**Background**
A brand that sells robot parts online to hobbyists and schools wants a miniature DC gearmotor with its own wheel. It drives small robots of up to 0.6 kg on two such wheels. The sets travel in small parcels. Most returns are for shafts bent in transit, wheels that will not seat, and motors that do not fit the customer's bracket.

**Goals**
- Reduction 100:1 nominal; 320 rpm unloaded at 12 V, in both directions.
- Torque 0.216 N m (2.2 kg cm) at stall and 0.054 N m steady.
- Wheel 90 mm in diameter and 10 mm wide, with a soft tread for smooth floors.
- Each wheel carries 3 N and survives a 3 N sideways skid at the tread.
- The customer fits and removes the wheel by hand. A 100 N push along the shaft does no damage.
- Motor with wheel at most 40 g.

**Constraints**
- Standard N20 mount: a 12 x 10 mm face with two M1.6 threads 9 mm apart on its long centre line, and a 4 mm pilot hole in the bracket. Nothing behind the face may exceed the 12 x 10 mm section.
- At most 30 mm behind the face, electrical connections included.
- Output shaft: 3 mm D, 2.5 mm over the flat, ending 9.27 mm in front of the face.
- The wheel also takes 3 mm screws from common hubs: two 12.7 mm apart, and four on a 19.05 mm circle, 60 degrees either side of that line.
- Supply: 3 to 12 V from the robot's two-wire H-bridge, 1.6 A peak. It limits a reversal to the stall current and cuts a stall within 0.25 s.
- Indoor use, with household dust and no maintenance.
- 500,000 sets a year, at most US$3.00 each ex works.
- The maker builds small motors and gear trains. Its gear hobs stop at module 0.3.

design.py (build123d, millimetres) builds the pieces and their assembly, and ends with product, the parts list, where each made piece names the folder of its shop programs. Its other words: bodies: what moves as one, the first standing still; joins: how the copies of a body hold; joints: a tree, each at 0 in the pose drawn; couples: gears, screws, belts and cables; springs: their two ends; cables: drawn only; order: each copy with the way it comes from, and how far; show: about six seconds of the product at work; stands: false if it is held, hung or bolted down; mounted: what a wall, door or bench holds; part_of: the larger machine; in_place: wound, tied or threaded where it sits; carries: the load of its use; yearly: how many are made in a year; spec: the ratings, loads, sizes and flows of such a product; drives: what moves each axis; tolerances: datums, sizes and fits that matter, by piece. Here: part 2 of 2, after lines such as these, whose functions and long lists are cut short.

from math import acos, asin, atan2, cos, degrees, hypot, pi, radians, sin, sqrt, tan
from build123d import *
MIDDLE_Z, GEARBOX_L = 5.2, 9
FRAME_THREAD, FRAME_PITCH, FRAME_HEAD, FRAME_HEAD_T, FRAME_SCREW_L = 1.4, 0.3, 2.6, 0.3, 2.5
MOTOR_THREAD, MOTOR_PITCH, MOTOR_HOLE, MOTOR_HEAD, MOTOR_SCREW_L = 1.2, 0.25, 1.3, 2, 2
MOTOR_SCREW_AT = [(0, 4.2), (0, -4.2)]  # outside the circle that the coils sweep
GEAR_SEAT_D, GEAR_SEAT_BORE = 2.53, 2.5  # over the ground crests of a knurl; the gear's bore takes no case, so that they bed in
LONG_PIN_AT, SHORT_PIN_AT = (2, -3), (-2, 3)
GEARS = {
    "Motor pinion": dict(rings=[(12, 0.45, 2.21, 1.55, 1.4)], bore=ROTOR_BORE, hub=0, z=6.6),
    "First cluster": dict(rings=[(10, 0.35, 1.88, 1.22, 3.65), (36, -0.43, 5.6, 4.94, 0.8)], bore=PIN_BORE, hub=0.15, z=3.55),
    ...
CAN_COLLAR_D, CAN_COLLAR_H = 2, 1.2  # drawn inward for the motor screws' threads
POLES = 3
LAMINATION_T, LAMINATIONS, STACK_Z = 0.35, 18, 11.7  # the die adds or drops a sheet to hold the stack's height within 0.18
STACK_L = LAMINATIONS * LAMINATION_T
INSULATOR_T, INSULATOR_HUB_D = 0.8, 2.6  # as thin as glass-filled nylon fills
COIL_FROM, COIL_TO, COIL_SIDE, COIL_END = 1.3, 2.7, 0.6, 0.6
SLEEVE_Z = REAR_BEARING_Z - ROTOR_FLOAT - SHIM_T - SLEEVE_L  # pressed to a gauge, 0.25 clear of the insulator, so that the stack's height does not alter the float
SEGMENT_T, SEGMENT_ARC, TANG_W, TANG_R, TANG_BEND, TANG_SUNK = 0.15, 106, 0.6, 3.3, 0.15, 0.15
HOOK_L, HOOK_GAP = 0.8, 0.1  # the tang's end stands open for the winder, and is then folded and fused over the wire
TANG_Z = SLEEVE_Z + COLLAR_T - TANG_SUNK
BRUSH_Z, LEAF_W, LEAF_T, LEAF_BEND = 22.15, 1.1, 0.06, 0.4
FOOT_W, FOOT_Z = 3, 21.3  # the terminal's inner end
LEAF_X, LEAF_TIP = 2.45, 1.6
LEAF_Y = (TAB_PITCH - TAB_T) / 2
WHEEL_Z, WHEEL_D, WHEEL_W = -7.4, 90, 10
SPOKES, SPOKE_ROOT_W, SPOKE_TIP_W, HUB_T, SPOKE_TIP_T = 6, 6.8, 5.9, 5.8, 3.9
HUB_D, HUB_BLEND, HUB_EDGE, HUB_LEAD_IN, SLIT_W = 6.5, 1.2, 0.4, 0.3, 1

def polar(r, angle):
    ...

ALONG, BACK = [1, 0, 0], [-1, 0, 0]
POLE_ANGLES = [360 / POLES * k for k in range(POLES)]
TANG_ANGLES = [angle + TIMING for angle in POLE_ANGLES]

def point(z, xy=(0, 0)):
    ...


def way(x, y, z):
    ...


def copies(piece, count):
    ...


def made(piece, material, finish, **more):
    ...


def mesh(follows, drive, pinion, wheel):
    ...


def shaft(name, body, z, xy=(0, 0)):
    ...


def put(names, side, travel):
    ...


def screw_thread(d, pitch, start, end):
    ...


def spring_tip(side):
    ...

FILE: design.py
def coil_lead(pole, tang):
    """One end of a coil: into the hook beside it (0), or round the neck into the next one (1)."""
    r, start, end = TANG_R - 0.3 - 0.2 * tang, POLE_ANGLES[pole] + 12 * tang, TANG_ANGLES[pole] + 360 / POLES * tang
    coil_z, hook_z = STACK_Z + STACK_L + INSULATOR_T + COIL_END, TANG_Z - HOOK_GAP / 2

    def round_neck(z, angle):
        return ["rotor", point(z, polar(r, angle)), way(*polar(1, angle + 90), 0)]

    neck = [round_neck(SLEEVE_Z + 0.1, angle) for angle in range(round(start) + 18, round(end) - 25, 30)]
    return {"d": 0.08, "finish": "copper",
            "through": [["rotor", point(coil_z - 0.05, polar(COIL_TO - COIL_END / 2, start)), ALONG], *neck, round_neck(hook_z, end - 9), round_neck(hook_z, end + 5)]}


CORE = [*copies("Lamination", LAMINATIONS - 1), "End lamination-1"]
GEAR_STEEL = "case-hardening steel 16MnCr5"

product = {
    "name": "N20 micro metal gearmotor 100:1 with 90 mm wheel",
    "yearly": 500000,
    "part_of": "small wheeled robot",
    "stands": False,
    "mounted": ["Front plate-1"],
    "pieces": {
        **made("Wheel", "ABS", "#2b2b2e plastic"),
        **made("Tyre", "silicone", "black rubber"),
        **made("Front plate", "brass C260", "brass"),
        **made("Middle plate", "brass C260", "brass"),
        **made("Rear plate", "brass C260", "brass"),
        **made("Post", "brass C260", "brass", set=True),
        **made("Post sleeve", "brass C360", "brass"),
        **made("Output bush", "phosphor bronze", "bronze", set=True),
        **made("Rear bush", "phosphor bronze", "bronze"),
        **made("Output shaft", "stainless steel 420", "stainless steel"),
        **made("Output gear", GEAR_STEEL, "blackened steel"),
        **made("Third cluster", GEAR_STEEL, "blackened steel"),
        **made("Second cluster", GEAR_STEEL, "blackened steel"),
        **made("First cluster", GEAR_STEEL, "blackened steel"),
        **made("Motor pinion", GEAR_STEEL, "blackened steel"),  # left soft, so that its press fit does not split it
        **made("Long pin", "stainless steel 420", "stainless steel"),
        **made("Short pin", "stainless steel 420", "stainless steel"),
        **made("Gear spacer", "brass C260", "brass"),
        **made("Shim", "stainless spring steel 301", "stainless steel"),
        # the dents and stakes are pressed before the magnets go in, only the two tabs after the cap
        **made("Can", "steel DC01", "zinc steel", set=True,
               threads=[{"male": False, "d": MOTOR_THREAD, "pitch": MOTOR_PITCH, "from": [*xy, 0], "to": [*xy, CAN_COLLAR_H]} for xy in MOTOR_SCREW_AT]),
        **made("Magnet spring", "stainless spring steel 301", "stainless steel", flexible=True),
        **made("Rotor bearing", "sintered bronze", "bronze"),  # sized on a pin, and filled with oil under vacuum
        **made("End cap", "PA6-GF30", "black plastic"),
        **made("Terminal", "brass C260", "tin", set=True),
        **made("Brush leaf", "phosphor bronze", "bronze", flexible=True),
        **made("Rotor shaft", "stainless steel 420", "stainless steel"),
        **made("Lamination", "electrical steel M270-35A", "steel"),
        **made("End lamination", "electrical steel M270-35A", "steel"),
        **made("Core insulator", "PA6-GF30", "white plastic"),
        **made("Commutator sleeve", "PPS-GF40", "black plastic"),
        **made("Commutator segment", "copper", "copper", set=True),
        **made("Commutator ring", "PPS-GF40", "black plastic"),
        "Frame screw": {"bought": "wafer-head cross-recess micro screw M1.4x2.5, head 2.6 x 0.3, with locking patch", "material": "steel", "finish": "zinc steel", "grams": 0.04,
                        "threads": screw_thread(FRAME_THREAD, FRAME_PITCH, FRAME_HEAD_T, FRAME_HEAD_T + FRAME_SCREW_L)},
        "Motor screw": {"bought": "countersunk cross-recess micro screw M1.2x2, head 2 x 0.4, with locking patch", "material": "steel", "finish": "blackened steel", "grams": 0.02,
                        "threads": screw_thread(MOTOR_THREAD, MOTOR_PITCH, (MOTOR_HEAD - MOTOR_THREAD) / 2, MOTOR_SCREW_L)},
        "Magnet": {"bought": "bonded NdFeB arc magnet 11 x 8.4 x 8.8, 0.65 T, 150 C grade, epoxy coated", "material": "NdFeB", "finish": "dark grey paint", "grams": 0.68},
        "Carbon": {"bought": "silver-graphite carbon brush 1.1 x 0.9 x 1.5, 12 V, 0.35 A steady, 1.6 A peak", "material": "graphite", "finish": "dark grey paint", "grams": 0.005},
        "Coil": {"bought": "enamelled copper winding wire 0.06, class 180, 136 turns, 18.7 ohm", "material": "copper", "finish": "copper", "grams": 0.08},
        "Varistor": {"bought": "ring varistor 6.2 x 4.6 x 0.5, three electrodes, 18 V", "material": "ceramic", "finish": "dark grey paint", "grams": 0.03},
    },
    "bodies": {
        "frame": ["Front plate-1"],
        "output": ["Output shaft-1", "Output gear-1", "Wheel-1", "Tyre-1"],
        "third cluster": ["Third cluster-1"],
        "second cluster": ["Second cluster-1"],
        "first cluster": ["First cluster-1"],
        "rotor": ["Rotor shaft-1", "Motor pinion-1", *CORE, *copies("Core insulator", 2), *copies("Coil", POLES),
                  "Commutator sleeve-1", *copies("Commutator segment", POLES), "Commutator ring-1", "Varistor-1", "Shim-1", "Shim-2"],
    },
    "joins": [
        ["Tyre-1", "Wheel-1", "press"],  # stretched over the rim's ridge
        ["Wheel-1", "Output shaft-1", "press"],
        ["Output gear-1", "Output shaft-1", "press"],
        ["Output bush-1", "Front plate-1", "stake"],
        *[[name, "Rear plate-1", "stake"] for name in copies("Post", 2)],
        ["Long pin-1", "Rear plate-1", "press"],
        ["Short pin-1", "Middle plate-1", "press"],
        ["Rear bush-1", "Middle plate-1", "press"],
        ["Rotor bearing-1", "Can-1", "press"],
        ["Rotor bearing-2", "End cap-1", "press"],
        ["Can-1", "End cap-1", "crimp"],
        *[[name, "Can-1", "magnet"] for name in copies("Magnet", 2)],
        *[[name, "End cap-1", "stake"] for name in copies("Terminal", 2)],
        *[[f"Terminal-{k}", f"Brush leaf-{k}", "stake"] for k in (1, 2)],
        *[[f"Carbon-{k}", f"Brush leaf-{k}", "press"] for k in (1, 2)],
        # on the moulded pieces the press only centres; the studs and the dog carry their torque
        *[[name, "Rotor shaft-1", "press"] for name in ["Motor pinion-1", *CORE, *copies("Core insulator", 2), "Commutator sleeve-1"]],
        ["Commutator ring-1", "Commutator sleeve-1", "weld"],  # pressed over the segments, and welded ultrasonically to the ribs between them
        *[["Varistor-1", name, "solder"] for name in copies("Commutator segment", POLES)],
        *[[name, "Core insulator-1", "tie"] for name in copies("Coil", POLES)],  # wound round the arm and both insulators
    ],
    # the press of the output gear carries the stall, and alone keeps the shaft in when the wheel is pulled off
    "tolerances": {"Output gear": {"features": [{"at": [GEAR_SEAT_BORE / 2, 0, GEARS["Output gear"]["rings"][0][-1] / 2], "size": [0, 0.018]}]}},
    "joints": [
        shaft("wheel", "output", 0),
        shaft("third cluster", "third cluster", GEARS["Third cluster"]["z"], SHORT_PIN_AT),
        shaft("second cluster", "second cluster", GEARS["Second cluster"]["z"]),  # it runs on the output shaft's journal; its angle is counted from the frame
        shaft("first cluster", "first cluster", MIDDLE_Z, LONG_PIN_AT),
        shaft("rotor", "rotor", STACK_Z + STACK_L / 2),
    ],
    "couples": [
        mesh("third cluster", "wheel", "Third cluster", "Output gear"),
        mesh("second cluster", "third cluster", "Second cluster", "Third cluster"),
        mesh("first cluster", "second cluster", "First cluster", "Second cluster"),
        mesh("rotor", "first cluster", "Motor pinion", "First cluster"),
    ],
    # 3.38 mN m/A and 12.7 ohm give 320 rpm at 12 V; the peak is the stall at 0.9 A, through greased gears of 75 %, and the rating a quarter of it
    "drives": [{"joint": "wheel", "by": ["Can-1", "Rotor shaft-1"], "rated": 0.054, "peak": 0.216, "speed": 1920, "brake": False}],
    "springs": [{"copy": "Magnet spring-1", "from": ["frame", spring_tip(-1)], "to": ["frame", spring_tip(1)]},
                *[{"copy": f"Brush leaf-{k}", "from": ["frame", point(BRUSH_Z, (-side * FOOT_W / 2, side * LEAF_Y))],
                   "to": ["frame", point(BRUSH_Z, (side * LEAF_X, -side * LEAF_TIP))]} for k, side in ((1, 1), (2, -1))]],
    # Supply: one rail, 3 to 12 V DC from the robot's H-bridge (1.6 A peak), on the two solder tabs; 0.05 A unloaded, 0.26 A rated,
    # 0.9 A stalled (0.95 A while the winding is cold), and 1.25 A where a carbon bridges two segments.
    # Motor: Terminal-1, leaf, carbon, segment, the three coils in delta, segment, carbon, leaf, Terminal-2.
    # There is no brake, encoder, sensor or stop button; the H-bridge stops the motor, limits a reversal to the stall current,
    # and must cut a stall within a quarter of a second.
    "cables": [coil_lead(pole, tang) for pole in range(POLES) for tang in (0, 1)],
    "order": [
        {"group": "core", "steps": [{"put": CORE[-1:]}, *[put(name, BACK, 1) for name in reversed(CORE[:-1])]]},  # stacked and interlocked in the die
        {"group": "rotor", "steps": [
            {"put": ["Rotor shaft-1"]},
            put("@core", ALONG, 15),
            put("Core insulator-1", BACK, 8),
            put("Core insulator-2", ALONG, 8),
            {"group": "commutator", "steps": [
                {"put": ["Commutator sleeve-1"]},
                *[put(name, ALONG, 4) for name in copies("Commutator segment", POLES)],
                put("Commutator ring-1", ALONG, 4)]},
            put("@commutator", ALONG, 8),
            {"put": copies("Coil", POLES), "in_place": "wound"},  # from hook to hook; the hooks are then folded and fused
            put("Varistor-1", ALONG, 6),
            put("Shim-1", BACK, 5),
            put("Shim-2", ALONG, 4)]},
        {"group": "cap", "steps": [
            {"put": ["End cap-1"]},
            put("Rotor bearing-2", BACK, 6),
            *[step for k, side in ((1, 1), (2, -1)) for step in (
                {"group": f"brush {k}", "steps": [
                    {"put": [f"Terminal-{k}"]},
                    put(f"Brush leaf-{k}", way(0, -side, 0), 2),
                    put(f"Carbon-{k}", way(-side, 0, 0), 2)]},
                put(f"@brush {k}", BACK, 7))]]},
        # outside the can, two hooks reach through the skirt's gaps and hold the leaves back while the commutator goes between the carbons
        {"group": "rotor in cap", "steps": [{"put": ["@cap"]}, put("@rotor", BACK, 7)]},
        {"put": ["Can-1"]},
        put("Rotor bearing-1", ALONG, 16),  # a 1.02 sizing pin in the press tool keeps its bore
        put(copies("Magnet", 2), ALONG, 14),
        put("Magnet spring-1", ALONG, 14),
        put("@rotor in cap", ALONG, 18),  # the magnets are magnetised once the can is shut
        put("Motor pinion-1", BACK, 3),
        {"group": "rear frame", "steps": [
            {"put": ["Rear plate-1"]},
            put(copies("Post", 2), BACK, 3),
            put("Long pin-1", BACK, 3)]},
        put("@rear frame", BACK, 4),
        put(copies("Motor screw", 2), BACK, 11),
        # Grease: lithium soap in PAO, NLGI 1, 30 mg in all, on each pin, journal, bush and ring of teeth as it goes in
        put("First cluster-1", BACK, 10),
        {"group": "middle frame", "steps": [{"put": ["Middle plate-1"]}, put(["Short pin-1", "Rear bush-1"], BACK, 3)]},
        put("@middle frame", BACK, 8),
        put(["Gear spacer-2", "Gear spacer-3", *copies("Post sleeve", 2)], BACK, 7),
        put("Gear spacer-1", BACK, 4),
        put("Second cluster-1", BACK, 7),  # centred on the rear bush's flange
        put("Third cluster-1", BACK, 6),
        {"group": "output", "steps": [{"put": ["Output shaft-1"]}, put("Output gear-1", ALONG, 6)]},
        put("@output", BACK, 8),
        {"group": "front frame", "steps": [{"put": ["Front plate-1"]}, put("Output bush-1", BACK, 3)]},
        put("@front frame", BACK, 12),  # centred by the output shaft; the lead-ins of stems and pins take up 0.2 of error
        put(copies("Frame screw", 2), BACK, 6),
        {"group": "wheel", "steps": [{"put": ["Wheel-1"]}, put("Tyre-1", BACK, 12)]},
        put("@wheel", BACK, 12),  # by hand; it comes off again for the mounting screws
    ],
    "show": [
        {"move": {"wheel": 10}, "seconds": 1.5, "steady": True},
        {"move": {"wheel": 360}, "seconds": 2.5},
        {"move": {"wheel": 0}, "seconds": 2},
    ],
    "carries": [{"on": ["Tyre-1"], "newtons": 3, "way": [0, 0, 1]}],
    "spec": {
        "grams": 32,    # the gearmotor's 10 g, and an estimate of 22 g for wheel and tyre
        "size": [38, WHEEL_D, WHEEL_D],
        "volts": 12,
        "mates": [["Front plate-1", "M1.6"]],
        # stall; a hand that pushes the wheel on; a sideways skid at the tread
        "loads": [{"joint": "wheel", "newton_metres": 0.216},
                  {"on": "Wheel-1", "newtons": 100, "way": ALONG, "at": point(WHEEL_Z - HUB_T / 2, (HUB_D / 2, 0))},
                  {"on": "Tyre-1", "newtons": 3, "way": ALONG, "at": [WHEEL_Z, 0, 0]}],
    },
}
